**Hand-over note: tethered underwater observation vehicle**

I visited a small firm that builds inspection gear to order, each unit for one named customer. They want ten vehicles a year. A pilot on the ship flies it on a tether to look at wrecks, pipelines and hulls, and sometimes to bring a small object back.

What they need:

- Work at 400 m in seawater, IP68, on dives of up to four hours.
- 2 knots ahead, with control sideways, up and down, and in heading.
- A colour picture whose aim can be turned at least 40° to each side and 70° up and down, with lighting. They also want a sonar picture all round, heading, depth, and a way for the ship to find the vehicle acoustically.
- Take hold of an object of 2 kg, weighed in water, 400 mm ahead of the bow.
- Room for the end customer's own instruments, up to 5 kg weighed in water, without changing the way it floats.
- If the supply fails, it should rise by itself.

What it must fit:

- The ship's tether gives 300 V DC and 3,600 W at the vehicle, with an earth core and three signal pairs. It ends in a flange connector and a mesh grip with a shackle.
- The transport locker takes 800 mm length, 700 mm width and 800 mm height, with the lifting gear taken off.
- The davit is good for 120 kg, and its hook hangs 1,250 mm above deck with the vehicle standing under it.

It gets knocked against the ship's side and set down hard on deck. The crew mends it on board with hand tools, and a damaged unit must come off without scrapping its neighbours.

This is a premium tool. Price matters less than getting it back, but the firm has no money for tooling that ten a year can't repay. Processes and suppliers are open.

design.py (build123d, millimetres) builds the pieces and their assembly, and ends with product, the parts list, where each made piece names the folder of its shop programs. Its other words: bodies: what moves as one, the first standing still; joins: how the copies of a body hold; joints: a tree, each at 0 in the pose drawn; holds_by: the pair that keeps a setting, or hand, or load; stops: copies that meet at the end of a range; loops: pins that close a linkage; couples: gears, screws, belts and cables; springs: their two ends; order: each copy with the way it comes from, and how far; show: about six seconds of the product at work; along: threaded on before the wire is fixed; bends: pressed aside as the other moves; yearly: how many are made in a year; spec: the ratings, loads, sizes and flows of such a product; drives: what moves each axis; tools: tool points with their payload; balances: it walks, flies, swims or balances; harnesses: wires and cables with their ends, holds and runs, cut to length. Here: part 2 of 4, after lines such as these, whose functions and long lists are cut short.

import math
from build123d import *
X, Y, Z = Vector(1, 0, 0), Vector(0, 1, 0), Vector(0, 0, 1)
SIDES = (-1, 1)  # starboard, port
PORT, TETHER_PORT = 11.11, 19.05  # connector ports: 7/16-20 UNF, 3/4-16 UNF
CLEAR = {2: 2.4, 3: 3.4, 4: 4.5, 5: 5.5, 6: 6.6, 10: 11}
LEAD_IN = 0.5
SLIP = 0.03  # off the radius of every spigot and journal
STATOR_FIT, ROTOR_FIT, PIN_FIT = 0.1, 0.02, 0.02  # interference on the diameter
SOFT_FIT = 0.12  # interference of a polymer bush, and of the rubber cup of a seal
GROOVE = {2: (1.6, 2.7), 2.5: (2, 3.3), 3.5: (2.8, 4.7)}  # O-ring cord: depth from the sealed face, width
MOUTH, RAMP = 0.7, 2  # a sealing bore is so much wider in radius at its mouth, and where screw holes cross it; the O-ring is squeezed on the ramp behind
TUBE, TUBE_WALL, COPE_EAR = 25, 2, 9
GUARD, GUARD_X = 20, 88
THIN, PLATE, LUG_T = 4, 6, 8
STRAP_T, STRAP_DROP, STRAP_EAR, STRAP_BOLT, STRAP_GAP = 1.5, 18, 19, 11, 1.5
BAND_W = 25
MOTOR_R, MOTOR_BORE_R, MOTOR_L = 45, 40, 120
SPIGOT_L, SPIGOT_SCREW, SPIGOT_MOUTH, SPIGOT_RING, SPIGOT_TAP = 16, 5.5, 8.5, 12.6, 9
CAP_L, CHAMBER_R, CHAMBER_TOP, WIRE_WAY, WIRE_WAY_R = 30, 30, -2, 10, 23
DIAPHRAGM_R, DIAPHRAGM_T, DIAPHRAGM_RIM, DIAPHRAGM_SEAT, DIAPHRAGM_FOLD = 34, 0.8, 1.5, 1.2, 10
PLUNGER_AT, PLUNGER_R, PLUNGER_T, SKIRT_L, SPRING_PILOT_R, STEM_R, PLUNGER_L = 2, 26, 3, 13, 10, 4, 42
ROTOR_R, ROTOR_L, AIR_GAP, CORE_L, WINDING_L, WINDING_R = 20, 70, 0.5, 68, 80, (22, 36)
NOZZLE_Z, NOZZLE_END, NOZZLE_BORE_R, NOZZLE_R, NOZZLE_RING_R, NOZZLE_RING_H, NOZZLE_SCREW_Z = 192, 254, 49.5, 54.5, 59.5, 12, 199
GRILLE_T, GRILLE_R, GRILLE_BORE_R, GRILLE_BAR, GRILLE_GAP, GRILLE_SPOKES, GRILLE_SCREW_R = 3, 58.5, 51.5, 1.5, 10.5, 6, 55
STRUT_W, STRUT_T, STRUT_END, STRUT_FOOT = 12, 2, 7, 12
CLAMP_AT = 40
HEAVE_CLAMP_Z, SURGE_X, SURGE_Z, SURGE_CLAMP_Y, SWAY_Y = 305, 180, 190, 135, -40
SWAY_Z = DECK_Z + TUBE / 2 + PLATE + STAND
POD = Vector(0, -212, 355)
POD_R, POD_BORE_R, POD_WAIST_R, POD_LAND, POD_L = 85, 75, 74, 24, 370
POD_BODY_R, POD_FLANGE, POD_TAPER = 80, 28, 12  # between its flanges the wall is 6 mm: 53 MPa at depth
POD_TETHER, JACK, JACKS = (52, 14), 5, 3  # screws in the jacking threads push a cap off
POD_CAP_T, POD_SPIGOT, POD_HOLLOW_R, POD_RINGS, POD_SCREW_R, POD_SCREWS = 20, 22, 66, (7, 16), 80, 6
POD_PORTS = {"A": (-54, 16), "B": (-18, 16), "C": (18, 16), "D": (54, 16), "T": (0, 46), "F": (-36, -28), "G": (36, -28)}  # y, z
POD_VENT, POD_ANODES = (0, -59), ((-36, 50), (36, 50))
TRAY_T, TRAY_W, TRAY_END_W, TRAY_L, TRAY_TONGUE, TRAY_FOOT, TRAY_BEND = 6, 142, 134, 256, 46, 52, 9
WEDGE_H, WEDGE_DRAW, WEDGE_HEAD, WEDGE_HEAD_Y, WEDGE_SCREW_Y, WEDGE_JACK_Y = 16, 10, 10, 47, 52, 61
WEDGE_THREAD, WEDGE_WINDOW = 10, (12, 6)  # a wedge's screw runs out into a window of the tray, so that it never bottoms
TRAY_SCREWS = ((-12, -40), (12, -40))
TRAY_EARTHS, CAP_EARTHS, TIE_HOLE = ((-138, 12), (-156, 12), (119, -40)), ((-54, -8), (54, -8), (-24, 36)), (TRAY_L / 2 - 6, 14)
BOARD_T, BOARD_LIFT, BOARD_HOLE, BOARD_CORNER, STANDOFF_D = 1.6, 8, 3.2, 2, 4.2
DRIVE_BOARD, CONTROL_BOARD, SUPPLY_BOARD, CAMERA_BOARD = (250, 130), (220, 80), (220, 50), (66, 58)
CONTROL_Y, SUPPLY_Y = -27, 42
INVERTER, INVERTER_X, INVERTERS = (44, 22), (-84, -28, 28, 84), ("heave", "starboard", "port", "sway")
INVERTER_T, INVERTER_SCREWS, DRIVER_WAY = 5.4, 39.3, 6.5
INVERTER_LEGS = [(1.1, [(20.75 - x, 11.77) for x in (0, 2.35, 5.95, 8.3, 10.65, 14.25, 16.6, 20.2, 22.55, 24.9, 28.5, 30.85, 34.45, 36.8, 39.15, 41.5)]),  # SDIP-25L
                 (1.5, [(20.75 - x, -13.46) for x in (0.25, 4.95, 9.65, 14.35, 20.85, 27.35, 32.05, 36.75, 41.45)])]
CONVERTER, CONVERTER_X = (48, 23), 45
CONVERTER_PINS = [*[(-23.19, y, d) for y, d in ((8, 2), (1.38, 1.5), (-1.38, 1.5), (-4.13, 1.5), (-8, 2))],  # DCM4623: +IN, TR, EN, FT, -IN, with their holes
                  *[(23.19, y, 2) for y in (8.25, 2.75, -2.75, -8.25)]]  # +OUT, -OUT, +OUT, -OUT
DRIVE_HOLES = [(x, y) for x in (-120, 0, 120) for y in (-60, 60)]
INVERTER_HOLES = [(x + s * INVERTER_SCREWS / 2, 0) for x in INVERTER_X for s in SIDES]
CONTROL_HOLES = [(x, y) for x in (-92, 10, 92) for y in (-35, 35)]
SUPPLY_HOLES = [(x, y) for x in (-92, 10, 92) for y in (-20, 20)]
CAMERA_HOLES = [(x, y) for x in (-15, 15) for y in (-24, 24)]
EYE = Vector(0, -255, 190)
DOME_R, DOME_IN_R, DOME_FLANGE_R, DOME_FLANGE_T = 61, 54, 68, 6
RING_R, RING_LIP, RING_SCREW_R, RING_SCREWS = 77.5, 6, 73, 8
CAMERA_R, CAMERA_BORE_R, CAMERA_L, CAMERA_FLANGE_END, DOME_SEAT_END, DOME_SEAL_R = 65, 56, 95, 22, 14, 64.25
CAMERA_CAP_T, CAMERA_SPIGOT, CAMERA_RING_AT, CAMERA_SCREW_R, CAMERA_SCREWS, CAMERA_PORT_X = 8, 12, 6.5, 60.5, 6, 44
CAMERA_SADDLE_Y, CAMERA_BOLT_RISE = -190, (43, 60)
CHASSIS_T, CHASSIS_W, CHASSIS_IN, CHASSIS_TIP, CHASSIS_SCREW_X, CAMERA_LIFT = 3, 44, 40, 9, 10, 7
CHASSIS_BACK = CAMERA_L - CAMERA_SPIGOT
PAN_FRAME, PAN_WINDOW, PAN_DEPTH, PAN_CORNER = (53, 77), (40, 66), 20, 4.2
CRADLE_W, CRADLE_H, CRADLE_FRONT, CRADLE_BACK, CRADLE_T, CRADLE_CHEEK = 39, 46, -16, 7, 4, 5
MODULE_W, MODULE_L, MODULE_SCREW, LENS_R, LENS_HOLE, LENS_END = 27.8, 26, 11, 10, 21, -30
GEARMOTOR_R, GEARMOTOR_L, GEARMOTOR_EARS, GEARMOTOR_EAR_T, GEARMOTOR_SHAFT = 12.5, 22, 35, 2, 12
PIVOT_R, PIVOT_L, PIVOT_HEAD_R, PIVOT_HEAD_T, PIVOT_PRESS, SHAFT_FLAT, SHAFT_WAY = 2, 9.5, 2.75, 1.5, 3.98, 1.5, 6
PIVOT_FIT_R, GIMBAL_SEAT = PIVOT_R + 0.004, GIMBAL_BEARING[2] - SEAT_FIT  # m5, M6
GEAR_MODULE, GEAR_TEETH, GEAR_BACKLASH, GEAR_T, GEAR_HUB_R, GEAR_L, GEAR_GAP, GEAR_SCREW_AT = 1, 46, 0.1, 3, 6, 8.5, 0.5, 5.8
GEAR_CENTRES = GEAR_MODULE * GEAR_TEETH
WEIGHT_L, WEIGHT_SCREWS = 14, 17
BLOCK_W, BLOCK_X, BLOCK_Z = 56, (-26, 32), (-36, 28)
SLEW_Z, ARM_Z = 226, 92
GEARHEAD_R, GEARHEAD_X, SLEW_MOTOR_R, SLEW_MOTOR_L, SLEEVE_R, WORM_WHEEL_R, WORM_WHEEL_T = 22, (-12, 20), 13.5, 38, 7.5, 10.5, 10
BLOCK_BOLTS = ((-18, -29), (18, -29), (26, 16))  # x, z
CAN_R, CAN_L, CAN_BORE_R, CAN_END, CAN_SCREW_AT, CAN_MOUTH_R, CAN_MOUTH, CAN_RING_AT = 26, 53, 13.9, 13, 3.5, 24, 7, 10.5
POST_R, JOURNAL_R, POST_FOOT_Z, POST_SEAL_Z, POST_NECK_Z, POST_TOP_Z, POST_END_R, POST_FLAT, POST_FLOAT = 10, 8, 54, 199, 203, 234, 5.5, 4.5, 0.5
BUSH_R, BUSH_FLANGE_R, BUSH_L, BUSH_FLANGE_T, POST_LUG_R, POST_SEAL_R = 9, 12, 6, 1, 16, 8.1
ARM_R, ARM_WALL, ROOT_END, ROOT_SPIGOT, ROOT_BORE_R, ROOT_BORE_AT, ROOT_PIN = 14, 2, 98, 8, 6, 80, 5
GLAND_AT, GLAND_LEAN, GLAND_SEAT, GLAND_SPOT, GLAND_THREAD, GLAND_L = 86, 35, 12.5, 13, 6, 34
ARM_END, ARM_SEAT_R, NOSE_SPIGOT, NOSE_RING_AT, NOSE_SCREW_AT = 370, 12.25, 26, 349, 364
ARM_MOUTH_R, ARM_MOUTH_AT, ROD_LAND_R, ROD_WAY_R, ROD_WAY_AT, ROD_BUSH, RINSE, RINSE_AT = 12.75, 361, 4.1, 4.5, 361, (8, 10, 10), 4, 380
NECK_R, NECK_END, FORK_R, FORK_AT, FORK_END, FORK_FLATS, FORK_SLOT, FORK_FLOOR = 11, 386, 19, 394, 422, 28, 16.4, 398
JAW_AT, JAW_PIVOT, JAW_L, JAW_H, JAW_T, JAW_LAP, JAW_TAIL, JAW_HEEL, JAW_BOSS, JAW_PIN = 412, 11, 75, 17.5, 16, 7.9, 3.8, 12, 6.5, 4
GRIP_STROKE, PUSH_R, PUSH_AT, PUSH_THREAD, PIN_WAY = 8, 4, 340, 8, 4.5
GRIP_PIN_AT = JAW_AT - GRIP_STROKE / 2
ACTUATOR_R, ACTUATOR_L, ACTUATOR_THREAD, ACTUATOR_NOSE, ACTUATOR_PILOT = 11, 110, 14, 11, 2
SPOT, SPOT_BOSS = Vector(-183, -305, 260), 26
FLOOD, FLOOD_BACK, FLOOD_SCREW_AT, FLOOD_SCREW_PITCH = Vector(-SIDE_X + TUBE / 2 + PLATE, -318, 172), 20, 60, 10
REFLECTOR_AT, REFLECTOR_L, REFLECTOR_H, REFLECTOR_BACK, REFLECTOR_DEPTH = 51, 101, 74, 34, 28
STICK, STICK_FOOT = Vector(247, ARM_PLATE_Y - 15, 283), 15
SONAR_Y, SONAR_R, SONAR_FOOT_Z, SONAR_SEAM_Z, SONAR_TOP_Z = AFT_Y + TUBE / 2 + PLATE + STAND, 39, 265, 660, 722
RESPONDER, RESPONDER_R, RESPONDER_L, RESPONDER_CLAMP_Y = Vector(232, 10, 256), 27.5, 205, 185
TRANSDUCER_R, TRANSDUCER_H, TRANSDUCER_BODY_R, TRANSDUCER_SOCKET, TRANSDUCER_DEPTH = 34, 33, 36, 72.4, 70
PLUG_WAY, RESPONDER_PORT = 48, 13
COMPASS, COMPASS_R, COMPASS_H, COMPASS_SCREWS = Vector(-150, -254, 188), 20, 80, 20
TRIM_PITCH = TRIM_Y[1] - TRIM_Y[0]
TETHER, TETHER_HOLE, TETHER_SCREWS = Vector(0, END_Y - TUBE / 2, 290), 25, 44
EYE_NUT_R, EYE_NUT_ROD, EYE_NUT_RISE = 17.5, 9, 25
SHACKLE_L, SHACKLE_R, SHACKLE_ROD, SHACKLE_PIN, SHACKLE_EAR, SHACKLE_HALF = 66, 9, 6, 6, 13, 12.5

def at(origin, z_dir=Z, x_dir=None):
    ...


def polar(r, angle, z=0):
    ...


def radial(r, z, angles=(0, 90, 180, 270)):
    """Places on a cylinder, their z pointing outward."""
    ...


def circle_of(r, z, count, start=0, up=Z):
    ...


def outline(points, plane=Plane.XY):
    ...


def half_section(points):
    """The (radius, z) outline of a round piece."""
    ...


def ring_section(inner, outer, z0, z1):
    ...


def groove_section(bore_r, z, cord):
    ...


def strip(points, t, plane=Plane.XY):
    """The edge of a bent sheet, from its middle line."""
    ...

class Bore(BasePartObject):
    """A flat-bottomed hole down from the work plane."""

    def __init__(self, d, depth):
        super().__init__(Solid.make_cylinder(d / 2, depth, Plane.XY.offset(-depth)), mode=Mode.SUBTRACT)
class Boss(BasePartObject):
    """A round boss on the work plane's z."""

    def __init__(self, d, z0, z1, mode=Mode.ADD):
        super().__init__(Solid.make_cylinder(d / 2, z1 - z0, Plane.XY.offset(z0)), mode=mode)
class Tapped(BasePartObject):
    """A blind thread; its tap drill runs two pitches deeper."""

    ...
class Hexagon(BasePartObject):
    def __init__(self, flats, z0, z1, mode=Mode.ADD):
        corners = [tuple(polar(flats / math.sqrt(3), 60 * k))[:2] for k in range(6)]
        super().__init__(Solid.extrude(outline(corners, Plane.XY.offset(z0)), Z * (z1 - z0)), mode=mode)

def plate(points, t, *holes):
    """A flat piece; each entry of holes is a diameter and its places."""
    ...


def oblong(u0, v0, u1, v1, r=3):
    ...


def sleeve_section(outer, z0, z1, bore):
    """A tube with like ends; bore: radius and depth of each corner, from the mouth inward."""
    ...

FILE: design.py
def grille(rings):
    """For one end of a nozzle: rings on spokes, too close for a finger."""
    step = GRILLE_BAR + GRILLE_GAP
    eye = GRILLE_BORE_R - rings * step
    with BuildPart() as piece:
        revolve(ring_section(GRILLE_BORE_R, GRILLE_R, 0, GRILLE_T))
        with PolarLocations(eye + GRILLE_BAR / 2, GRILLE_SPOKES, 30):
            Box(GRILLE_BORE_R - eye, GRILLE_BAR, GRILLE_T, align=(Align.MIN, Align.CENTER, Align.MIN))
        for k in range(rings):
            revolve(ring_section(eye + k * step, eye + k * step + GRILLE_BAR, 0, GRILLE_T))
        with PolarLocations(GRILLE_SCREW_R, 4, 45):
            Hole(CLEAR[3] / 2)
    return piece.part


def make_inlet_grille():
    return grille(2)  # the motor's nose fills the middle


def make_outlet_grille():
    return grille(4)


STRUT_LINE = [(MOTOR_R + STRUT_T / 2, MOTOR_L - SPIGOT_SCREW - STRUT_END), (MOTOR_R + STRUT_T / 2, MOTOR_L - SPIGOT_SCREW + STRUT_FOOT, 1.5 * STRUT_T),
              (NOZZLE_RING_R + STRUT_T / 2, NOZZLE_SCREW_Z - STRUT_FOOT, 1.5 * STRUT_T), (NOZZLE_RING_R + STRUT_T / 2, NOZZLE_SCREW_Z + STRUT_END)]


def make_strut():
    with BuildPart() as piece:
        extrude(strip(STRUT_LINE, STRUT_T), STRUT_W / 2, both=True)
        with Locations(at((MOTOR_R + STRUT_T, MOTOR_L - SPIGOT_SCREW, 0), X), at((NOZZLE_RING_R + STRUT_T, NOZZLE_SCREW_Z, 0), X)):
            Bore(CLEAR[4], STRUT_T)
    return piece.part


# ---------------------------------------------------------------- pod
def make_pod_tube():
    with BuildPart() as piece:
        revolve(sleeve_section(POD_R, -POD_L / 2, POD_L / 2, [(POD_BORE_R + MOUTH, 0), (POD_BORE_R, RAMP), (POD_BORE_R, POD_LAND), (POD_WAIST_R, POD_LAND + RAMP)]))
        relief = [(POD_R, POD_L / 2 - POD_FLANGE), (POD_BODY_R, POD_L / 2 - POD_FLANGE - POD_TAPER)]
        revolve(half_section(relief + [(r, -z) for r, z in relief[::-1]]), mode=Mode.SUBTRACT)
        with Locations(*[p for s in SIDES for p in circle_of(POD_SCREW_R, s * POD_L / 2, POD_SCREWS, up=Z * s)]):
            Tapped(4, 12)
    return piece.part


def pod_cap(side, ports, tray_screws=()):
    """ports: the thread at each y, z of the pod."""
    spigot = POD_BORE_R - SLIP
    with BuildPart() as piece:
        revolve(half_section([(0, 0), (POD_HOLLOW_R, 0, 2), (POD_HOLLOW_R, -POD_SPIGOT), (spigot - 1, -POD_SPIGOT), (spigot, 1 - POD_SPIGOT), (spigot, 0), (POD_R, 0),
                              (POD_R, POD_CAP_T - 1), (POD_R - 1, POD_CAP_T), (0, POD_CAP_T)]))
        for depth in POD_RINGS:
            revolve(groove_section(POD_BORE_R, -depth, 3.5), mode=Mode.SUBTRACT)
        with Locations(*circle_of(POD_SCREW_R, POD_CAP_T, POD_SCREWS)):
            Bore(CLEAR[4], POD_CAP_T)
        with Locations(*circle_of(POD_SCREW_R, POD_CAP_T, JACKS, 90)):
            Bore(JACK, POD_CAP_T)
        for (y, z), size in ports.items():
            with Locations((side * y, z, POD_CAP_T)):
                Bore(size, POD_CAP_T)
        with Locations((*POD_VENT, POD_CAP_T)):
            Bore(6, POD_CAP_T)
        with Locations(*[(*p, POD_CAP_T) for p in POD_ANODES], *[at((*p, 0), -Z) for p in tray_screws]):
            Tapped(5, 10)
        with Locations(*[at((*p, 0), -Z) for p in CAP_EARTHS]):
            Tapped(4, 9)
    return piece.part


def make_pod_cap():
    return pod_cap(-1, {POD_TETHER: TETHER_PORT, **{p: PORT for name, p in POD_PORTS.items() if name != "D"}}, TRAY_SCREWS)


def make_port_pod_cap():
    return pod_cap(1, dict.fromkeys(POD_PORTS.values(), PORT))


TRAY_LINE = [(TRAY_L / 2, 0), (TRAY_T / 2 - POD_L / 2, 0, TRAY_BEND + TRAY_T / 2), (TRAY_T / 2 - POD_L / 2, -TRAY_FOOT)]
UPPER_POSTS = [(x, y + CONTROL_Y) for x, y in CONTROL_HOLES] + [(x, y + SUPPLY_Y) for x, y in SUPPLY_HOLES]


def tray_deck(stock=0):
    wide, narrow = TRAY_W / 2 + stock, TRAY_END_W / 2 + stock
    return [(-TRAY_L / 2, -wide, 3), (TRAY_L / 2, -narrow, 3), (TRAY_L / 2, narrow, 3), (-TRAY_L / 2, wide, 3)]


def make_tray(stock=0):
    """The power modules lie on it; two wedges on its tapered edges pass their heat to the pod's wall."""
    deck = Plane(origin=(0, TRAY_T / 2, 0), x_dir=X, z_dir=Y)
    with BuildPart() as piece:
        extrude(strip(TRAY_LINE, TRAY_T), TRAY_TONGUE / 2, both=True)
        extrude(outline(tray_deck(stock), deck), -TRAY_T)
        with BuildSketch(deck):
            for d, places in ((STANDOFF_D, UPPER_POSTS + DRIVE_HOLES + [TIE_HOLE]), (3, INVERTER_HOLES), (4, TRAY_EARTHS)):
                with Locations(*places):
                    Circle(d / 2)
            with Locations(*[(TRAY_L / 2 - WEDGE_THREAD, s * WEDGE_SCREW_Y) for s in SIDES]):
                RectangleRounded(*WEDGE_WINDOW, 1, align=(Align.MAX, Align.CENTER))
        extrude(amount=-TRAY_T, mode=Mode.SUBTRACT)
        with Locations(*[at((TRAY_T - POD_L / 2, z, y), X) for y, z in TRAY_SCREWS]):
            Bore(CLEAR[5], TRAY_T)
        with Locations(*[at((TRAY_L / 2, 0, s * WEDGE_SCREW_Y), X) for s in SIDES]):
            Bore(3, WEDGE_THREAD)
    return piece.part


WEDGE_NECK = TRAY_L / 2 + WEDGE_DRAW
WEDGE_END = WEDGE_NECK + WEDGE_HEAD
WEDGE_FLANK = [(-TRAY_L / 2, TRAY_W / 2), (WEDGE_NECK, (TRAY_END_W - (TRAY_W - TRAY_END_W) * WEDGE_DRAW / TRAY_L) / 2, 3.2), (WEDGE_NECK, WEDGE_HEAD_Y, 1), (WEDGE_END, WEDGE_HEAD_Y, 1)]


def make_tray_wedge():
    """A 1:64 gib, coated with thermal paste and drawn in from the open end by its screw; a screw in its thread jacks it out."""
    with BuildPart() as piece:
        extrude(outline([*WEDGE_FLANK, (WEDGE_END, POD_R), (-TRAY_L / 2, POD_R)]), WEDGE_H / 2, both=True)
        with Locations(at((0, 0, 0), X)):
            Boss(2 * POD_WAIST_R, -POD_L / 2, POD_L / 2, Mode.INTERSECT)
        for y, d in ((WEDGE_SCREW_Y, CLEAR[3]), (WEDGE_JACK_Y, 4)):
            with Locations(at((WEDGE_END, y, 0), X)):
                Bore(d, WEDGE_HEAD)
    return piece.part


def board(size, holes, *windows):
    return plate(oblong(-size[0] / 2, -size[1] / 2, size[0] / 2, size[1] / 2, BOARD_CORNER), BOARD_T, (BOARD_HOLE, holes), *windows)


def make_drive_board():
    return board(DRIVE_BOARD, DRIVE_HOLES, (DRIVER_WAY, INVERTER_HOLES), *[(d, [(u + x, y) for u in INVERTER_X for x, y in legs]) for d, legs in INVERTER_LEGS])


def make_control_board():
    return board(CONTROL_BOARD, CONTROL_HOLES)


def make_supply_board():
    return board(SUPPLY_BOARD, SUPPLY_HOLES, *[(d, [(CONVERTER_X + x, y)]) for x, y, d in CONVERTER_PINS])


def make_camera_board():
    return board(CAMERA_BOARD, CAMERA_HOLES)


# ---------------------------------------------------------------- camera: housing pieces have z forward from the dome's centre
def make_dome():
    with BuildPart() as piece:
        revolve(half_section([(DOME_IN_R, -DOME_FLANGE_T), (DOME_FLANGE_R, -DOME_FLANGE_T), (DOME_FLANGE_R, 0), (DOME_R, 0), (DOME_R, DOME_R, DOME_R), (0, DOME_R),
                              (0, DOME_IN_R), (DOME_IN_R, DOME_IN_R, DOME_IN_R)]))
    return piece.part


def make_dome_ring():
    with BuildPart() as piece:
        revolve(half_section([(DOME_FLANGE_R + 0.2, -DOME_FLANGE_T), (RING_R, -DOME_FLANGE_T), (RING_R, RING_LIP - LEAD_IN), (RING_R - LEAD_IN, RING_LIP), (DOME_R + 3, RING_LIP),
                              (DOME_R + 0.6, RING_LIP - 2.4), (DOME_R + 0.6, 0), (DOME_FLANGE_R + 0.2, 0)]))
        with Locations(*circle_of(RING_SCREW_R, RING_LIP, RING_SCREWS, 22.5)):
            Bore(CLEAR[4], RING_LIP + DOME_FLANGE_T)
    return piece.part


def make_camera_housing():
    """The dome's whole wall stands on metal; its O-ring lies further out, under the flange."""
    face = -DOME_FLANGE_T
    depth, width = GROOVE[2.5]
    with BuildPart() as piece:
        revolve(half_section([(DOME_IN_R, face), (RING_R, face), (RING_R, -CAMERA_FLANGE_END), (CAMERA_R, -CAMERA_FLANGE_END, 3), (CAMERA_R, -CAMERA_L),
                              (CAMERA_BORE_R + MOUTH, -CAMERA_L), (CAMERA_BORE_R, RAMP - CAMERA_L), (CAMERA_BORE_R, -DOME_SEAT_END - RAMP), (DOME_IN_R, -DOME_SEAT_END)]))
        revolve(ring_section(DOME_SEAL_R - width / 2, DOME_SEAL_R + width / 2, face - depth, face), mode=Mode.SUBTRACT)
        with Locations(*circle_of(RING_SCREW_R, face, RING_SCREWS, 22.5), *circle_of(CAMERA_SCREW_R, -CAMERA_L, CAMERA_SCREWS, 30, -Z)):
            Tapped(4, 10)
    return piece.part


def make_camera_cap():
    spigot = CAMERA_BORE_R - SLIP
    with BuildPart() as piece:
        revolve(half_section([(0, -CAMERA_SPIGOT), (spigot - 1, -CAMERA_SPIGOT), (spigot, 1 - CAMERA_SPIGOT), (spigot, 0), (CAMERA_R, 0), (CAMERA_R, CAMERA_CAP_T - LEAD_IN),
                              (CAMERA_R - LEAD_IN, CAMERA_CAP_T), (0, CAMERA_CAP_T)]))
        revolve(groove_section(CAMERA_BORE_R, -CAMERA_RING_AT, 2.5), mode=Mode.SUBTRACT)
        with Locations(*circle_of(CAMERA_SCREW_R, CAMERA_CAP_T, CAMERA_SCREWS, 30)):
            Bore(CLEAR[4], CAMERA_CAP_T)
        with Locations(*circle_of(CAMERA_SCREW_R, CAMERA_CAP_T, JACKS)):
            Bore(JACK, CAMERA_CAP_T)
        for x, thread in ((-CAMERA_PORT_X, PORT), (CAMERA_PORT_X, 6)):
            with Locations((x, 0, CAMERA_CAP_T)):
                Bore(thread, CAMERA_CAP_T + CAMERA_SPIGOT)
        with Locations((0, 0, CAMERA_CAP_T)):
            Tapped(5, 10)
        with Locations(*circle_of(CHASSIS_SCREW_X, -CAMERA_SPIGOT, 2, up=-Z)):
            Tapped(4, 9)
    return piece.part


CHASSIS_MID = CHASSIS_IN + CHASSIS_T / 2
CHASSIS_LINE = [(-CHASSIS_TIP, -CHASSIS_MID), (CHASSIS_BACK - CHASSIS_T / 2, -CHASSIS_MID, 5.5), (CHASSIS_BACK - CHASSIS_T / 2, CHASSIS_MID, 5.5), (-CHASSIS_TIP, CHASSIS_MID)]


def make_gimbal_chassis():
    """A C of sheet: x runs aft from the pan axis, y is up."""
    w, tip = CHASSIS_W / 2, CHASSIS_TIP
    with BuildPart() as piece:
        for side, waist, shoulder in ((-1, 14, 32), (1, 56, 68)):
            plan = [(-tip, -tip, tip), (waist, -tip, 5), (shoulder, -w, 5), (CHASSIS_BACK, -w), (CHASSIS_BACK, w), (shoulder, w, 5), (waist, tip, 5), (-tip, tip, tip)]
            extrude(outline(plan, Plane.XZ), CHASSIS_IN + CHASSIS_T, dir=Y * side)
        extrude(strip(CHASSIS_LINE, CHASSIS_T, Plane.XY.offset(-w)), CHASSIS_W, mode=Mode.INTERSECT)
        with Locations(at((0, 0, 0), Y)):
            Hole(GIMBAL_SEAT / 2)
        with Locations(at((GEAR_CENTRES, -CHASSIS_IN, 0), Y, Z)):
            Bore(SHAFT_WAY, CHASSIS_T)
            with GridLocations(GEARMOTOR_EARS, 0, 2, 1):
                Bore(3, CHASSIS_T)
        with Locations(at((CHASSIS_BACK, 0, 0), X, Z)):
            with Locations(*CAMERA_HOLES):
                Bore(STANDOFF_D, CHASSIS_T)
            with GridLocations(2 * CHASSIS_SCREW_X, 0, 2, 1):
                Bore(CLEAR[4], CHASSIS_T)
    return piece.part


def make_pan_frame():
    wall, bar = ((a - b) / 2 for a, b in zip(PAN_FRAME, PAN_WINDOW))
    with BuildPart() as piece:
        with BuildSketch():
            RectangleRounded(*PAN_FRAME, 8)
            RectangleRounded(*PAN_WINDOW, PAN_CORNER, mode=Mode.SUBTRACT)
        extrude(amount=PAN_DEPTH / 2, both=True)
        with Locations(*radial(PAN_FRAME[1] / 2, 0, (90, 270))):
            Bore(PIVOT_PRESS, bar)
        for side, bore, screws in ((1, SHAFT_WAY, GEARMOTOR_EARS), (-1, GIMBAL_SEAT, WEIGHT_SCREWS)):
            with Locations(at((side * PAN_FRAME[0] / 2, 0, 0), X * side, Y)):
                Bore(bore, wall)
                with GridLocations(screws, 0, 2, 1):
                    Bore(3, wall)
    return piece.part


CRADLE_SCREW_X = (CRADLE_W - CRADLE_CHEEK) / 2
MODULE_SCREWS = [(a * MODULE_SCREW, b * MODULE_SCREW) for a in SIDES for b in SIDES]


def make_cradle():
    with BuildPart() as piece:
        with BuildSketch(Plane.XY.offset(-CRADLE_BACK)):
            RectangleRounded(CRADLE_W, CRADLE_H, 2)
        extrude(amount=CRADLE_BACK - CRADLE_FRONT)
        with BuildSketch(Plane.XY.offset(-CRADLE_BACK)):
            Rectangle(CRADLE_W - 2 * CRADLE_CHEEK, CRADLE_H)
        extrude(amount=CRADLE_BACK - CRADLE_FRONT - CRADLE_T, mode=Mode.SUBTRACT)
        Hole(LENS_HOLE / 2)
        with Locations(*MODULE_SCREWS):
            Hole(CLEAR[2] / 2)
        for angle, d in ((0, 2 * PIVOT_R), (180, PIVOT_PRESS)):
            with Locations(*radial(CRADLE_W / 2, 0, [angle])):
                Bore(d, CRADLE_CHEEK)
        with Locations(at((CRADLE_SCREW_X, 0, -CRADLE_BACK), -Z)):
            Bore(3, CRADLE_BACK)
    return piece.part


def make_pivot():
    with BuildPart() as piece:
        revolve(half_section([(0, -PIVOT_L), (PIVOT_R - 0.3, -PIVOT_L), (PIVOT_FIT_R, LEAD_IN - PIVOT_L), (PIVOT_FIT_R, 0), (PIVOT_HEAD_R, 0), (PIVOT_HEAD_R, PIVOT_HEAD_T), (0, PIVOT_HEAD_T)]))
    return piece.part


def make_pan_spindle():
    end, r = GEAR_GAP + GEAR_L, PIVOT_R - 0.01
    with BuildPart() as piece:
        revolve(half_section([(0, -PIVOT_L), (PIVOT_R - 0.3, -PIVOT_L), (PIVOT_FIT_R, LEAD_IN - PIVOT_L), (PIVOT_FIT_R, 0), (PIVOT_HEAD_R, 0), (PIVOT_HEAD_R, GEAR_GAP), (r, GEAR_GAP),
                              (r, end - 0.3), (r - 0.3, end), (0, end)]))
        with Locations((SHAFT_FLAT, 0, GEAR_GAP + GEAR_T)):
            Box(2, 2 * PIVOT_R, GEAR_L, align=(Align.MIN, Align.CENTER, Align.MIN), mode=Mode.SUBTRACT)
    return piece.part


def make_pan_gear():
    pitch_r = GEAR_MODULE * GEAR_TEETH / 2
    base_r = pitch_r * math.cos(math.radians(20))

    def flank(r, side, middle):
        involute = [math.tan(math.acos(base_r / q)) - math.acos(base_r / q) for q in (pitch_r, r)]
        return polar(r, middle + side * math.degrees((math.pi * GEAR_MODULE / 2 - GEAR_BACKLASH) / (2 * pitch_r) + involute[0] - involute[1]))

    radii, step, edges = (pitch_r - 1.25 * GEAR_MODULE, pitch_r, pitch_r + GEAR_MODULE), 360 / GEAR_TEETH, []
    for k in range(GEAR_TEETH):
        rise, fall = ([flank(r, side, k * step) for r in radii] for side in SIDES)
        edges += [Edge.make_three_point_arc(*rise), Edge.make_line(rise[2], fall[2]), Edge.make_three_point_arc(*fall[::-1]), Edge.make_line(fall[0], flank(radii[0], -1, (k + 1) * step))]
    with BuildPart() as piece:
        extrude(Face(Wire(edges)), GEAR_T, dir=Z)
        Boss(2 * GEAR_HUB_R, GEAR_T, GEAR_L)
        Hole(PIVOT_R)
        with Locations(*radial(GEAR_HUB_R, GEAR_SCREW_AT, [0])):
            Bore(3, GEAR_HUB_R)
    return piece.part


def make_balance_weight():
    with BuildPart() as piece:
        Boss(2 * GEARMOTOR_R, 0, WEIGHT_L)
        chamfer(piece.edges().sort_by(Axis.Z)[-1], LEAD_IN)
        with GridLocations(WEIGHT_SCREWS, 0, 2, 1):
            Hole(CLEAR[3] / 2)
    return piece.part


# ---------------------------------------------------------------- arm: 316 and polymer only, like the frame that it is bolted to
CAN_SPIGOT = GEARHEAD_X[0] - BLOCK_X[0]
CAN_SCREWS = [at((BLOCK_X[0] + CAN_SCREW_AT, 0, BLOCK_Z[1])), at((BLOCK_X[0] + CAN_SCREW_AT, -BLOCK_W / 2, 0), -Y)]


def make_slew_block():
    with BuildPart() as piece:
        extrude(outline(oblong(-BLOCK_W / 2, BLOCK_Z[0], BLOCK_W / 2, BLOCK_Z[1]), Plane.YZ.offset(BLOCK_X[0])), BLOCK_X[1] - BLOCK_X[0])
        with Locations(at((BLOCK_X[0], 0, 0), -X)):
            Bore(2 * CAN_MOUTH_R, CAN_MOUTH)
        with Locations(at((BLOCK_X[0] + CAN_MOUTH, 0, 0), -X)):
            CounterSinkHole(GEARHEAD_R, GEARHEAD_R + MOUTH, GEARHEAD_X[1] - BLOCK_X[0] - CAN_MOUTH, 60)
        with Locations(at((0, 0, BLOCK_Z[0]), -Z)):
            Bore(2 * POST_SEAL_R, -BLOCK_Z[0])
            Bore(2 * BUSH_R, BUSH_L - BUSH_FLANGE_T)
        with Locations(*[at((x, BLOCK_W / 2, z), Y) for x, z in BLOCK_BOLTS]):
            Tapped(5, 12)
        with Locations(*CAN_SCREWS):
            Bore(CLEAR[3], 8)
    return piece.part


def make_slew_can():
    spigot, collar = GEARHEAD_R - SLIP, CAN_MOUTH_R - SLIP
    with BuildPart() as piece:
        revolve(half_section([(CAN_BORE_R, -CAN_SPIGOT), (spigot - LEAD_IN, -CAN_SPIGOT), (spigot, LEAD_IN - CAN_SPIGOT), (spigot, 0.2 - CAN_MOUTH), (collar - 0.3, 0.2 - CAN_MOUTH),
                              (collar, LEAD_IN - CAN_MOUTH), (collar, 0), (CAN_R, 0), (CAN_R, CAN_L, 3), (PORT / 2, CAN_L), (PORT / 2, CAN_L - CAN_END), (CAN_BORE_R, CAN_L - CAN_END)]))
        revolve(groove_section(GEARHEAD_R, -CAN_RING_AT, 2), mode=Mode.SUBTRACT)
        with Locations(*radial(CAN_MOUTH_R, -CAN_SCREW_AT, (0, 270))):
            Tapped(3, 6.8)
    return piece.part


POST_SHOULDER_Z, POST_FLAT_Z = SLEW_Z + BLOCK_Z[0] - BUSH_FLANGE_T - POST_FLOAT, POST_NECK_Z + 3


def make_post():
    journal, end = JOURNAL_R - SLIP, POST_END_R - 0.01
    with BuildPart() as piece:
        revolve(half_section([(0, POST_FOOT_Z), (journal - 1, POST_FOOT_Z), (journal, POST_FOOT_Z + 1), (journal, ARM_Z + ARM_R), (POST_R, ARM_Z + ARM_R), (POST_R, POST_SHOULDER_Z),
                              (journal, POST_SHOULDER_Z), (journal, POST_NECK_Z - LEAD_IN), (journal - LEAD_IN, POST_NECK_Z), (end, POST_NECK_Z), (end, POST_TOP_Z - LEAD_IN),
                              (end - LEAD_IN, POST_TOP_Z), (0, POST_TOP_Z)]))
        revolve(groove_section(POST_SEAL_R, POST_SEAL_Z, 2), mode=Mode.SUBTRACT)
        with Locations((0, POST_FLAT, POST_FLAT_Z)):
            Box(2 * POST_END_R, 2, POST_TOP_Z - POST_FLAT_Z, align=(Align.CENTER, Align.MIN, Align.MIN), mode=Mode.SUBTRACT)
        with Locations(*radial(JOURNAL_R, ARM_Z, [90])):
            Bore(ROOT_PIN - PIN_FIT, 2 * JOURNAL_R)
    return piece.part


# The arm's pieces have z outward from the post and x up.
GLAND_WAY = Vector(math.cos(math.radians(GLAND_LEAN)), 0, -math.sin(math.radians(GLAND_LEAN)))
GLAND = at(Z * GLAND_AT + GLAND_WAY * GLAND_SEAT, GLAND_WAY, Y)

def make_arm_root():
    spigot, end = ARM_R - ARM_WALL - 0.1, ROOT_END + ROOT_SPIGOT
    with BuildPart() as piece:
        revolve(half_section([(0, -ARM_R), (ARM_R - 2, -ARM_R), (ARM_R, 2 - ARM_R), (ARM_R, ROOT_END), (spigot, ROOT_END), (spigot, end - LEAD_IN), (spigot - LEAD_IN, end),
                              (ROOT_BORE_R, end), (ROOT_BORE_R, ROOT_BORE_AT), (0, ROOT_BORE_AT)]))
        with Locations(at((0, 0, 0), X)):
            Hole(JOURNAL_R)
        with Locations(at((0, 0, 0), Y)):
            Hole((ROOT_PIN - PIN_FIT) / 2)
        with Locations(GLAND):
            Boss(GLAND_SPOT, 0, ARM_R, Mode.SUBTRACT)
            Bore(8, GLAND_SEAT)  # M8 x 1
    return piece.part


def make_arm_tube():
    seat = ARM_END - NOSE_SPIGOT - 2
    with BuildPart() as piece:
        revolve(half_section([(ARM_R - ARM_WALL, ROOT_END), (ARM_R, ROOT_END), (ARM_R, ARM_END), (ARM_MOUTH_R, ARM_END), (ARM_MOUTH_R, ARM_MOUTH_AT), (ARM_SEAT_R, ARM_MOUTH_AT - RAMP),
                              (ARM_SEAT_R, seat), (ARM_R - ARM_WALL, seat - 1)]))
        with Locations(*radial(ARM_R, NOSE_SCREW_AT, (0, 180))):
            Bore(CLEAR[3], 3)
    return piece.part


NOSE_AT = ARM_END - NOSE_SPIGOT
ACTUATOR_THREAD_END = NOSE_AT + ACTUATOR_NOSE - ACTUATOR_PILOT - 1.5
ROD_RING_AT = NOSE_AT + ACTUATOR_NOSE + GROOVE[2][1] / 2
ROD_BUSH_AT = FORK_FLOOR - ROD_BUSH[2]


def make_gripper_nose():
    """The push rod runs in a polymer bush at the fork and touches no metal; the room behind the bush is open for rinsing."""
    spigot, collar, gland_r, thread_end = ARM_SEAT_R - SLIP, ARM_MOUTH_R - SLIP, PUSH_R + GROOVE[2][0], NOSE_AT + ACTUATOR_NOSE
    with BuildPart() as piece:
        revolve(half_section([(ACTUATOR_THREAD / 2, NOSE_AT), (spigot - LEAD_IN, NOSE_AT), (spigot, NOSE_AT + LEAD_IN), (spigot, ARM_MOUTH_AT - LEAD_IN), (collar, ARM_MOUTH_AT),
                              (collar, ARM_END), (ARM_R, ARM_END), (ARM_R, ARM_END + 3),
                              (NECK_R, ARM_END + 3), (NECK_R, NECK_END), (ARM_R, NECK_END), (FORK_R, FORK_AT), (FORK_R, FORK_END - 1), (FORK_R - 1, FORK_END),
                              (ROD_BUSH[1] / 2, FORK_END), (ROD_BUSH[1] / 2, ROD_BUSH_AT), (ROD_WAY_R, ROD_BUSH_AT), (ROD_WAY_R, ROD_WAY_AT), (ROD_LAND_R, ROD_WAY_AT),
                              (ROD_LAND_R, thread_end + GROOVE[2][1]), (gland_r, thread_end + GROOVE[2][1]), (gland_r, thread_end), (ACTUATOR_THREAD / 2 - 0.5, thread_end),
                              (ACTUATOR_THREAD / 2 - 0.5, thread_end - ACTUATOR_PILOT), (ACTUATOR_THREAD / 2, thread_end - ACTUATOR_PILOT)]))
        revolve(groove_section(ARM_SEAT_R, NOSE_RING_AT, 2), mode=Mode.SUBTRACT)
        with BuildSketch(Plane.XY.offset(FORK_END)):
            Rectangle(2 * FORK_R, FORK_SLOT)
            with GridLocations(0, FORK_FLATS + FORK_R, 1, 2):
                Rectangle(2 * FORK_R, FORK_R)
        extrude(amount=FORK_FLOOR - FORK_END, mode=Mode.SUBTRACT)
        with Locations(*[at((s * JAW_PIVOT, FORK_FLATS / 2, JAW_AT), Y) for s in SIDES]):
            Bore(JAW_PIN - PIN_FIT, FORK_FLATS)
        with Locations(at((0, FORK_FLATS / 2, GRIP_PIN_AT), Y)):
            Bore(PIN_WAY, FORK_FLATS)  # the rod's pin is pressed in through here
        with Locations(*radial(ARM_MOUTH_R, NOSE_SCREW_AT, (0, 180))):
            Tapped(3, 6)
        with Locations(*radial(NECK_R, RINSE_AT, [0])):
            Bore(RINSE, 2 * NECK_R)
    return piece.part


def make_push_rod():
    r, end, tip = PUSH_R - SLIP, GRIP_PIN_AT + 5, PUSH_AT - PUSH_THREAD
    with BuildPart() as piece:
        revolve(half_section([(0, tip), (2, tip), (2.5, tip + LEAD_IN), (2.5, PUSH_AT), (r - LEAD_IN, PUSH_AT), (r, PUSH_AT + LEAD_IN), (r, end - 1), (r - LEAD_IN, end), (0, end)]))
        revolve(ring_section(1.95, 2.5, PUSH_AT - 2, PUSH_AT), mode=Mode.SUBTRACT)  # thread relief
        with Locations(*radial(PUSH_R, GRIP_PIN_AT, [90])):
            Bore(JAW_PIN - PIN_FIT, 2 * PUSH_R)
    return piece.part


JAW_LEVER = Vector(-GRIP_STROKE / 2, -JAW_PIVOT)  # from a jaw's pivot to the push rod's pin
JAW_GULLET, JAW_HOOK_AT = 2.1, 48
JAW_TEETH = [p for x in (22, 28, 34) for p in ((x, 0.1), (x + 3.5, 1.5, JAW_GULLET))]
JAW_NOTCH = [(40, 0.1), (47, 3, JAW_GULLET), (50.5, -1), (53, -1.2, JAW_GULLET), (54.5, -4.3), (57, -4.5, JAW_GULLET), (58.5, -7.5), (61, -7.5, 3)]  # 10 deep; its toothed outer flank slopes 42 degrees
JAW_EDGE = [(-JAW_BOSS, JAW_H, 6), (-12, -4, 4), (0, -6.5, 4), (6, 0.1, 5), *JAW_TEETH, *JAW_NOTCH, (JAW_L, -3, 2), (JAW_L, 4, 2), (40, JAW_H, 50)]
JAW_ROD_ROOM = [(-25, 25), (-JAW_BOSS, 25), (-JAW_BOSS, JAW_PIVOT - JAW_BOSS, JAW_BOSS), (JAW_HEEL, JAW_PIVOT - JAW_BOSS, 4.5), (JAW_HEEL, -11), (-25, -11)]
JAW_SLOT_L, JAW_PLAY = 2, 0.1


def make_jaw():
    """Its hooked tip passes the other jaw's, so that the pair shuts without a gap and draws round work inward."""
    with BuildPart() as piece:
        extrude(outline(JAW_EDGE), JAW_T)
        with Locations((JAW_HEEL, 0, JAW_LAP)):  # half lap for the other jaw
            Box(JAW_L, JAW_L, JAW_T, align=(Align.MAX, Align.CENTER, Align.MIN), mode=Mode.SUBTRACT)
        with Locations((JAW_HOOK_AT, 0, JAW_LAP)):
            Box(JAW_L, JAW_L, JAW_T, align=(Align.MIN, Align.CENTER, Align.MIN), mode=Mode.SUBTRACT)
        extrude(outline(JAW_ROD_ROOM, Plane.XY.offset(JAW_TAIL)), JAW_T, mode=Mode.SUBTRACT)
        with BuildSketch():
            with Locations((0, JAW_PIVOT)):
                Circle((JAW_PIN + JAW_PLAY) / 2)
                with Locations(JAW_LEVER):
                    SlotCenterToCenter(JAW_SLOT_L, JAW_PIN + JAW_PLAY, rotation=math.degrees(math.atan2(JAW_LEVER.Y, JAW_LEVER.X)))
        extrude(amount=JAW_T, mode=Mode.SUBTRACT)
    return piece.part


# ---------------------------------------------------------------- flood lamp's reflector: z along the lamp, x aft
REFLECTOR_MID = FLOOD_BACK + STRAP_T / 2
REFLECTOR_LINE = [(REFLECTOR_MID - REFLECTOR_DEPTH, -REFLECTOR_H / 2), (REFLECTOR_MID, -REFLECTOR_BACK / 2, 1.5 * STRAP_T), (REFLECTOR_MID, REFLECTOR_BACK / 2, 1.5 * STRAP_T),
                  (REFLECTOR_MID - REFLECTOR_DEPTH, REFLECTOR_H / 2)]
REFLECTOR_SCREWS = [at((FLOOD_BACK, s * FLOOD_SCREW_PITCH / 2, FLOOD_SCREW_AT), X) for s in SIDES]


def make_reflector():
    with BuildPart() as piece:
        extrude(strip(REFLECTOR_LINE, STRAP_T, Plane.XY.offset(REFLECTOR_AT)), REFLECTOR_L)
        with Locations(*REFLECTOR_SCREWS):
            Boss(CLEAR[4], 0, STRAP_T, Mode.SUBTRACT)
    return piece.part


# ---------------------------------------------------------------- bought parts
def turned(*points):
    with BuildPart() as piece:
        revolve(half_section(points))
    return piece.part


def ring(bore, outside, z0, z1):
    return turned((bore / 2, z0), (outside / 2, z0), (outside / 2, z1), (bore / 2, z1))


def washer(sizes, grip=0):
    """From bore, outside and length; grip: what a pressed bush has over its seat."""
    return ring(sizes[0], sizes[1] + grip, 0, sizes[2])


def make_clip(sizes, gap):
    with BuildPart() as piece:
        add(washer(sizes))
        Box(sizes[1], gap, 2 * sizes[2], align=(Align.MIN, Align.CENTER, Align.CENTER), mode=Mode.SUBTRACT)
    return piece.part


HEADS = {"ISO4762": {2: (3.8, 2, 1.5), 3: (5.5, 3, 2.5), 4: (7, 4, 3), 5: (8.5, 5, 4), 6: (10, 6, 5)},
         "ISO7380": {3: (5.7, 1.65, 2), 4: (7.6, 2.2, 2.5), 6: (10.5, 3.3, 4)}, "ISO4017": {6: (10, 4, 0)}, "ISO4026": {3: (0, 0, 1.5)}}  # across, high, key


def make_screw(name):
    standard, size = SCREWS[name].split(" M")
    d, length = map(int, size.split("x"))
    across, high, key = HEADS[standard][d]
    with BuildPart() as piece:
        Boss(d, -length, 0)
        if standard == "ISO4762":
            Boss(across, 0, high)
        elif standard == "ISO7380":
            revolve(half_section([(0, 0), (across / 2, 0), (across / 2, 0.2 * high), (0.4 * across, 0.65 * high), (0.25 * across, high), (0, high)]))
        elif standard == "ISO4017":
            Hexagon(across, 0, high)
        if key:
            Hexagon(key, high - 0.6 * key, high, Mode.SUBTRACT)
    return piece.part


def make_dowel(d, length):
    return turned((0, 0), (d / 2 - 0.3, 0), (d / 2, 0.3), (d / 2, length - 0.3), (d / 2 - 0.3, length), (0, length))


def make_o_ring(name):
    bore, cord = O_RINGS[name]
    with BuildPart() as piece:
        Torus((bore + cord) / 2, cord / 2)
    return piece.part


def make_bearing(sizes, rib=0):
    bore, split, outside, width = sizes
    track = [(0, 0), (0, 0.3 * width), (rib, 0.3 * width), (rib, 0.7 * width), (0, 0.7 * width), (0, width)] if rib else [(0, 0), (0, width)]
    inner = turned((bore / 2, width), (bore / 2, 0), *[(split / 2 + rise, z) for rise, z in track])
    return inner, turned(*[(split / 2 + 0.1 + rise, z) for rise, z in track[::-1]], (outside / 2 - 0.3, 0), (outside / 2, 0.3), (outside / 2, width - 0.3), (outside / 2 - 0.3, width))


def make_weld_nut():
    with BuildPart() as piece:
        Hexagon(16, 0, 8.4)
        Hole(5)
    return piece.part


def make_propeller_nut():  # ISO 7040 M8, self-locking
    with BuildPart() as piece:
        Hexagon(13, 0, 6.8)
        revolve(half_section([(0, 6.8), (6.1, 6.8), (6.1, 9.2, 1), (0, 9.2)]))
        Hole(4)
    return piece.part


def make_stator():
    with BuildPart() as piece:
        revolve(ring_section(ROTOR_R + AIR_GAP, MOTOR_BORE_R + STATOR_FIT / 2, -CORE_L / 2, CORE_L / 2))
        revolve(ring_section(*WINDING_R, -WINDING_L / 2, WINDING_L / 2))
    return piece.part


def make_diaphragm():
    t, fold, top, under = DIAPHRAGM_T, (CHAMBER_R - PLUNGER_R) / 2, DIAPHRAGM_FOLD, DIAPHRAGM_SEAT - DIAPHRAGM_RIM
    return turned((0, PLUNGER_AT - t), (PLUNGER_R + t, PLUNGER_AT - t, 2 + t), (PLUNGER_R + t, top - t, fold - t), (CHAMBER_R - t, top - t, fold - t), (CHAMBER_R - t, under), (DIAPHRAGM_R, under),
                  (DIAPHRAGM_R, DIAPHRAGM_SEAT), (CHAMBER_R, DIAPHRAGM_SEAT), (CHAMBER_R, top, fold), (PLUNGER_R, top, fold), (PLUNGER_R, PLUNGER_AT, 2), (0, PLUNGER_AT))


STUD_L, PLUG_RISE, PLUG_TAIL, SHELL, TETHER_SHELL = 13, 30, 22, 16, 24


def make_bulkhead(port=PORT, shell=SHELL):
    with BuildPart() as piece:
        Boss(port, -STUD_L, 0)
        Hexagon(shell + 3, 0, 6)
        Boss(shell, 6, 16)
    return piece.part


def make_plug(shell=SHELL, tail=5):
    r = shell / 2
    with BuildPart() as piece:
        revolve(half_section([(r, 7), (r + 2, 7), (r + 2, 21), (r, 22), (r, PLUG_RISE + tail + 3, 1), (0, PLUG_RISE + tail + 3), (0, 16), (r, 16)]))
        with Locations(at((0, 0, PLUG_RISE), X)):
            Cone(tail + 1.5, tail, PLUG_TAIL, align=(Align.CENTER, Align.CENTER, Align.MIN))
    return piece.part


def make_depth_sensor():
    with BuildPart() as piece:
        Boss(PORT, -STUD_L, 0)
        Hexagon(19, 0, 8)
        revolve(half_section([(0, 8), (16, 8), (16, 30, 8), (2, 30), (2, 24), (0, 24)]))
    return piece.part


def make_seal_plug():
    with BuildPart() as piece:
        Boss(6, -8, 0)
        Boss(11, 0, 4)
        Hexagon(4, 1, 4, Mode.SUBTRACT)
    return piece.part


def make_fill_nipple():
    with BuildPart() as piece:
        Boss(6, -8, 0)
        Hexagon(10, 0, 4)
        Boss(8, 4, 13)
    return piece.part


def make_gearmotor():
    with BuildPart() as piece:
        Boss(2 * GEARMOTOR_R, -GEARMOTOR_L, 0)
        with BuildSketch():
            SlotCenterToCenter(GEARMOTOR_EARS, 7)
            with GridLocations(GEARMOTOR_EARS, 0, 2, 1):
                Circle(CLEAR[3] / 2, mode=Mode.SUBTRACT)
        extrude(amount=-GEARMOTOR_EAR_T)
        Bore(2 * PIVOT_R + 0.04, 8)
    return piece.part


def make_gearmotor_shaft():
    with BuildPart() as piece:
        Boss(2 * PIVOT_R - 0.02, -7.9, GEARMOTOR_SHAFT)
        with Locations((SHAFT_FLAT, 0, GEARMOTOR_SHAFT)):
            Box(2, 2 * PIVOT_R, 5, align=(Align.MIN, Align.CENTER, Align.MAX), mode=Mode.SUBTRACT)
    return piece.part


MODULE_FACE = -CRADLE_FRONT - CRADLE_T


def make_camera_module():
    with BuildPart() as piece:
        with BuildSketch(Plane.XY.offset(MODULE_FACE)):
            RectangleRounded(MODULE_W, MODULE_W, 1)
        extrude(amount=-MODULE_L)
        revolve(half_section([(0, MODULE_FACE), (LENS_R, MODULE_FACE), (LENS_R, -LENS_END), (LENS_R - 2, -LENS_END), (LENS_R - 4, -LENS_END - 2), (0, -LENS_END - 1)]))
        with Locations(*[(*p, MODULE_FACE) for p in MODULE_SCREWS]):
            Bore(2, 6)
    return piece.part


def make_slew_gearmotor():
    with BuildPart() as piece:
        with Locations(at((0, 0, 0), X)):
            Boss(2 * (GEARHEAD_R - SLIP), *GEARHEAD_X)
            Boss(2 * SLEW_MOTOR_R, GEARHEAD_X[0] - SLEW_MOTOR_L, GEARHEAD_X[0])
        Hole(SLEEVE_R + SLIP)
        Cylinder(WORM_WHEEL_R + 0.2, WORM_WHEEL_T + 2 * SLIP, mode=Mode.SUBTRACT)
    return piece.part


def make_slew_sleeve():
    with BuildPart() as piece:
        with BuildSketch() as bore:
            Circle(POST_END_R)
            with Locations((0, POST_FLAT + 1)):
                Rectangle(2 * POST_END_R, 2, mode=Mode.SUBTRACT)
        Cylinder(SLEEVE_R, 36)
        Cylinder(WORM_WHEEL_R, WORM_WHEEL_T)
        extrude(bore.sketch, 18, both=True, mode=Mode.SUBTRACT)
    return piece.part


def make_grip_actuator():
    return turned((0, NOSE_AT - ACTUATOR_L), (ACTUATOR_R, NOSE_AT - ACTUATOR_L), (ACTUATOR_R, NOSE_AT), (ACTUATOR_THREAD / 2, NOSE_AT), (ACTUATOR_THREAD / 2, ACTUATOR_THREAD_END),
                  (ACTUATOR_THREAD / 2 - 0.7, ACTUATOR_THREAD_END), (ACTUATOR_THREAD / 2 - 0.7, NOSE_AT + ACTUATOR_NOSE), (PUSH_R + SLIP, NOSE_AT + ACTUATOR_NOSE), (PUSH_R + SLIP, PUSH_AT - 30), (0, PUSH_AT - 30))


def make_grip_ram():
    return turned((0, PUSH_AT - 30), (PUSH_R, PUSH_AT - 30), (PUSH_R, PUSH_AT), (2.5, PUSH_AT), (2.5, PUSH_AT - 10), (0, PUSH_AT - 10))


SPOT_TAIL, FLOOD_TAIL, STICK_TAIL = Vector(0, 0, -42), Vector(32, 0, 18), Vector(20, 0, 24)  # where the lamps' leads leave them


def make_spot_lamp():
    with BuildPart() as piece:
        revolve(half_section([(0, SPOT_TAIL.Z), (6, SPOT_TAIL.Z), (7, -30), (21, -30, 6), (21, 16), (26, 18), (26, 32, 2), (21, 32), (21, 26), (19, 26), (15, 14), (6, 6), (3, 6), (3, 18, 2), (0, 18)]))
        with Locations(at((-SPOT_BOSS, 0, 0), -X)):
            Boss(16, -10, 0)
            Bore(6, 10)
    return piece.part


def make_flood_lamp():
    with BuildPart() as piece:
        revolve(half_section([(3, 0), (20, 0), (20, 50), (23, 50), (23, 68, 2), (14, 68), (14, 76), (5, 76), (5, 126, 4), (0, 126), (0, 10), (3, 10)]))
        with Locations((FLOOD_BACK, 0, 50)):
            Box(10, 40, 30, align=(Align.MIN, Align.CENTER, Align.MIN), mode=Mode.SUBTRACT)
        with Locations(*REFLECTOR_SCREWS):
            Bore(4, 9)
        with Locations(at(FLOOD_TAIL, X)):
            Boss(12, -14, 0)
    return piece.part


def make_bush():
    r = BUSH_R + SOFT_FIT / 2
    return turned((JOURNAL_R, 0), (BUSH_FLANGE_R, 0), (BUSH_FLANGE_R, BUSH_FLANGE_T), (r, BUSH_FLANGE_T), (r, BUSH_L - LEAD_IN), (r - 0.3, BUSH_L), (JOURNAL_R, BUSH_L))


def make_penetrator():
    with BuildPart() as piece:
        Boss(8, -GLAND_THREAD, 0)
        Hexagon(10, 0, 14)
        Boss(9, 14, GLAND_L)
    return piece.part


def make_stick_lamp():
    with BuildPart() as piece:
        revolve(half_section([(0, -13), (13, -13, 2), (13, 12), (10, 14), (10, 34), (13, 36), (13, 48), (9, 48), (9, 54), (4, 54), (4, 98, 3), (0, 98)]))
        with Locations(at((STICK_FOOT, 0, 0), X)):
            Boss(16, -8, 0)
            Bore(6, 12)
        with Locations(at(STICK_TAIL, X)):
            Boss(10, -14, 0)
    return piece.part


def make_lamp_glass(bore, outside, z0, z1):
    return turned((bore / 2, z0), (outside / 2, z0), (outside / 2, z1, outside / 3), (0, z1), (0, z1 - 3), (bore / 2, z1 - 3, bore / 3))


def make_sonar_body():
    step = HEAVE_CLAMP_Z + 40
    return turned((0, SONAR_FOOT_Z + STUD_L + 2), (PORT / 2, SONAR_FOOT_Z + STUD_L + 2), (PORT / 2, SONAR_FOOT_Z), (MOTOR_R, SONAR_FOOT_Z, 3), (MOTOR_R, step), (SONAR_R, step + 6),
                  (SONAR_R, SONAR_SEAM_Z, 1), (10, SONAR_SEAM_Z), (10, SONAR_SEAM_Z - 30), (0, SONAR_SEAM_Z - 30))


def make_sonar_head():
    high = SONAR_TOP_Z - SONAR_SEAM_Z
    with BuildPart() as piece:
        revolve(half_section([(0, -29.9), (10 - SLIP, -29.9), (10 - SLIP, 0.5), (SONAR_R, 0.5, 1), (SONAR_R - 1, high, 8), (0, high)]))
        with Locations(*radial(SONAR_R, high / 2 - 2, (0, 120, 240))):
            Bore(36, 6)  # acoustic windows
    return piece.part


RESPONDER_PORTS = [Vector(s * RESPONDER_PORT, 0) for s in SIDES]
COMPASS_TAIL = at((0, COMPASS_R + 10, 16), Y)


def make_responder():
    with BuildPart() as piece:
        revolve(half_section([(0, 0), (RESPONDER_R, 0, 2), (RESPONDER_R, RESPONDER_L, 2), (0, RESPONDER_L)]))
        revolve(ring_section(RESPONDER_R - 0.8, RESPONDER_R, 14.5, 15.5), mode=Mode.SUBTRACT)  # the end cap's seam and its screws
        with Locations(*radial(RESPONDER_R, 26, (60, 180, 300))):
            Bore(7, 1.5)
            Hexagon(3, -3.5, 0, Mode.SUBTRACT)
        with Locations(*[at(p, -Z) for p in RESPONDER_PORTS]):
            Bore(PORT, STUD_L + 2)
    return piece.part


def make_transducer():
    return turned((0, -TRANSDUCER_DEPTH), (TRANSDUCER_BODY_R, -TRANSDUCER_DEPTH, 2), (TRANSDUCER_BODY_R, 0), (TRANSDUCER_R, 0), (TRANSDUCER_R, TRANSDUCER_H, 3), (0, TRANSDUCER_H))


def make_compass():
    with BuildPart() as piece:
        revolve(half_section([(0, 0), (COMPASS_R, 0, 1), (COMPASS_R, COMPASS_H, 3), (0, COMPASS_H)]))
        with Locations(COMPASS_TAIL):
            Boss(10, -14, 0)
        with Locations(*circle_of(COMPASS_SCREWS / 2, 0, 2, up=-Z)):
            Bore(4, 10)
    return piece.part


def make_rail_tie():
    with BuildPart() as piece:
        revolve(ring_section(TUBE / 2, TUBE / 2 + 1.5, -3.8, 3.8))
        with Locations((TUBE / 2 + 4, 0)):
            Box(7, 9, 11)
    return piece.part


TETHER_TAIL = Vector(0, -24, -24)


def make_tether_socket():
    with BuildPart() as piece:
        Boss(24, -34, 16)
        with BuildSketch(Plane.XY.offset(-LUG_T)):
            SlotCenterToCenter(TETHER_SCREWS - 16, 32)
            with GridLocations(TETHER_SCREWS, 0, 2, 1):
                Circle(CLEAR[5] / 2, mode=Mode.SUBTRACT)
        extrude(amount=-4)
        with Locations(at((0, 0, TETHER_TAIL.Z), -Y)):
            Boss(14, 0, 24)
    return piece.part


def make_trim_weight(w, length, t):
    return plate(oblong(-w / 2, -length / 2, w / 2, length / 2, 6), t, (7, [(0, s * TRIM_PITCH / 2) for s in SIDES]))


def make_eye_nut():  # DIN 582 M10
    with BuildPart() as piece:
        revolve(half_section([(0, 0), (12.5, 0), (12.5, 3), (10.5, 11), (0, 11)]))
        with Locations(at((0, 0, EYE_NUT_RISE), Y, Z)):
            Torus(EYE_NUT_R, EYE_NUT_ROD / 2)
        Boss(10, 0, 16, Mode.SUBTRACT)
    return piece.part


def make_shackle_pin():
    with BuildPart() as piece:
        Boss(SHACKLE_PIN, -SHACKLE_HALF, SHACKLE_HALF)
        Boss(SHACKLE_EAR - 2, SHACKLE_HALF, SHACKLE_HALF + 2)
        with Locations(at(Z * (SHACKLE_HALF + 6.5), Y)):
            Boss(SHACKLE_EAR - 2, -1.5, 1.5)
            Boss(4, -1.5, 1.5, Mode.SUBTRACT)
    return piece.part


def make_inverter():
    with BuildPart() as piece:
        with BuildSketch(Plane.XY.offset(-BOARD_LIFT)):
            RectangleRounded(*INVERTER, 1)
            with GridLocations(INVERTER_SCREWS, 0, 2, 1):
                Circle(BOARD_HOLE / 2, mode=Mode.SUBTRACT)
        extrude(amount=INVERTER_T)
        for hole, legs in INVERTER_LEGS:
            for x, y in legs:
                extrude(strip([(math.copysign(10, y), -4), (y, -4), (y, BOARD_T + 1)], 0.5, Plane.YZ.offset(x)), hole / 2 - 0.2, both=True)
    return piece.part


def make_converter():
    with BuildPart() as piece:
        Box(*CONVERTER, BOARD_LIFT, align=(Align.CENTER, Align.CENTER, Align.MAX))
        for x, y, hole in CONVERTER_PINS:
            with Locations((x, y)):
                Boss(hole - 0.4, 0, BOARD_T + 1)
    return piece.part


SCREWS = {
    "Motor screw": "ISO7380 M4x12", "Strut screw": "ISO7380 M4x14", "Nozzle screw": "ISO7380 M4x10", "Grille screw": "ISO7380 M3x10", "Cover screw": "ISO4762 M4x16", "Foot screw": "ISO4762 M6x20",
    "Strap screw": "ISO4762 M6x16", "Saddle screw": "ISO4762 M6x18", "Pod screw": "ISO4762 M4x30", "Tray screw": "ISO4762 M5x14",
    "Retainer screw": "ISO7380 M4x8", "Wedge screw": "ISO4762 M3x30", "Compass screw": "ISO4762 M4x12", "Tab bolt": "ISO4017 M6x8",
    "Earth screw": "ISO4762 M4x8", "Inverter screw": "ISO4762 M3x10", "Anode screw": "ISO4762 M5x16", "Board screw": "ISO4762 M3x6", "Ring screw": "ISO4762 M4x20", "Camera screw": "ISO4762 M4x16", "Chassis screw": "ISO7380 M4x10",
    "Gearmotor screw": "ISO7380 M3x5", "Weight screw": "ISO4762 M3x20", "Module screw": "ISO4762 M2x8", "Set screw": "ISO4026 M3x5", "Can screw": "ISO7380 M3x10",
    "Block screw": "ISO4762 M5x16", "Nose screw": "ISO7380 M3x6", "Lamp screw": "ISO4762 M6x14", "Stick screw": "ISO4762 M6x16", "Reflector screw": "ISO7380 M4x8",
    "Socket screw": "ISO4762 M5x12", "Trim screw": "ISO4762 M6x12", "Stern screw": "ISO7380 M6x40", "Hoop screw": "ISO7380 M6x16", "Notch bolt": "ISO4017 M6x16"}
O_RINGS = {"Motor O-ring": (76, 2.5), "Pod O-ring": (144, 3.5), "Dome O-ring": (126, 2.5), "Camera O-ring": (108, 2.5), "Can O-ring": (40, 2), "Post O-ring": (12.5, 2),
           "Nose O-ring": (21, 2), "Rod O-ring": (7.5, 2)}

# ---------------------------------------------------------------- places
THRUSTERS = {"heave": at((0, 0, HEAVE_CLAMP_Z - CLAMP_AT), Z, Y), "sway": at((-CLAMP_AT, SWAY_Y, SWAY_Z), X, Z),
             "starboard": at((-SURGE_X, SURGE_CLAMP_Y - CLAMP_AT, SURGE_Z), Y, -X), "port": at((SURGE_X, SURGE_CLAMP_Y - CLAMP_AT, SURGE_Z), Y, X)}
MOTORS = list(THRUSTERS.values())
CLAMPS = [m * at(Z * CLAMP_AT, Z, -Y) for m in MOTORS] + [at((0, SONAR_Y, HEAVE_CLAMP_Z), Z, X)]
TAIL = at(Z * -CAP_L, -Z, X)
POD_CAPS = [at(POD + X * s * POD_L / 2, X * s, Y * s) for s in SIDES]
POD_CLAMPS = [at(POD + X * s * (GUARD_X + THIN / 2 + BAND_W / 2), X, Y) for s in SIDES]
CAMERA_CLAMP, RESPONDER_CLAMP = at((0, CAMERA_SADDLE_Y, EYE.Z), Y, X), at((RESPONDER.X, RESPONDER_CLAMP_Y, RESPONDER.Z), Y, X)
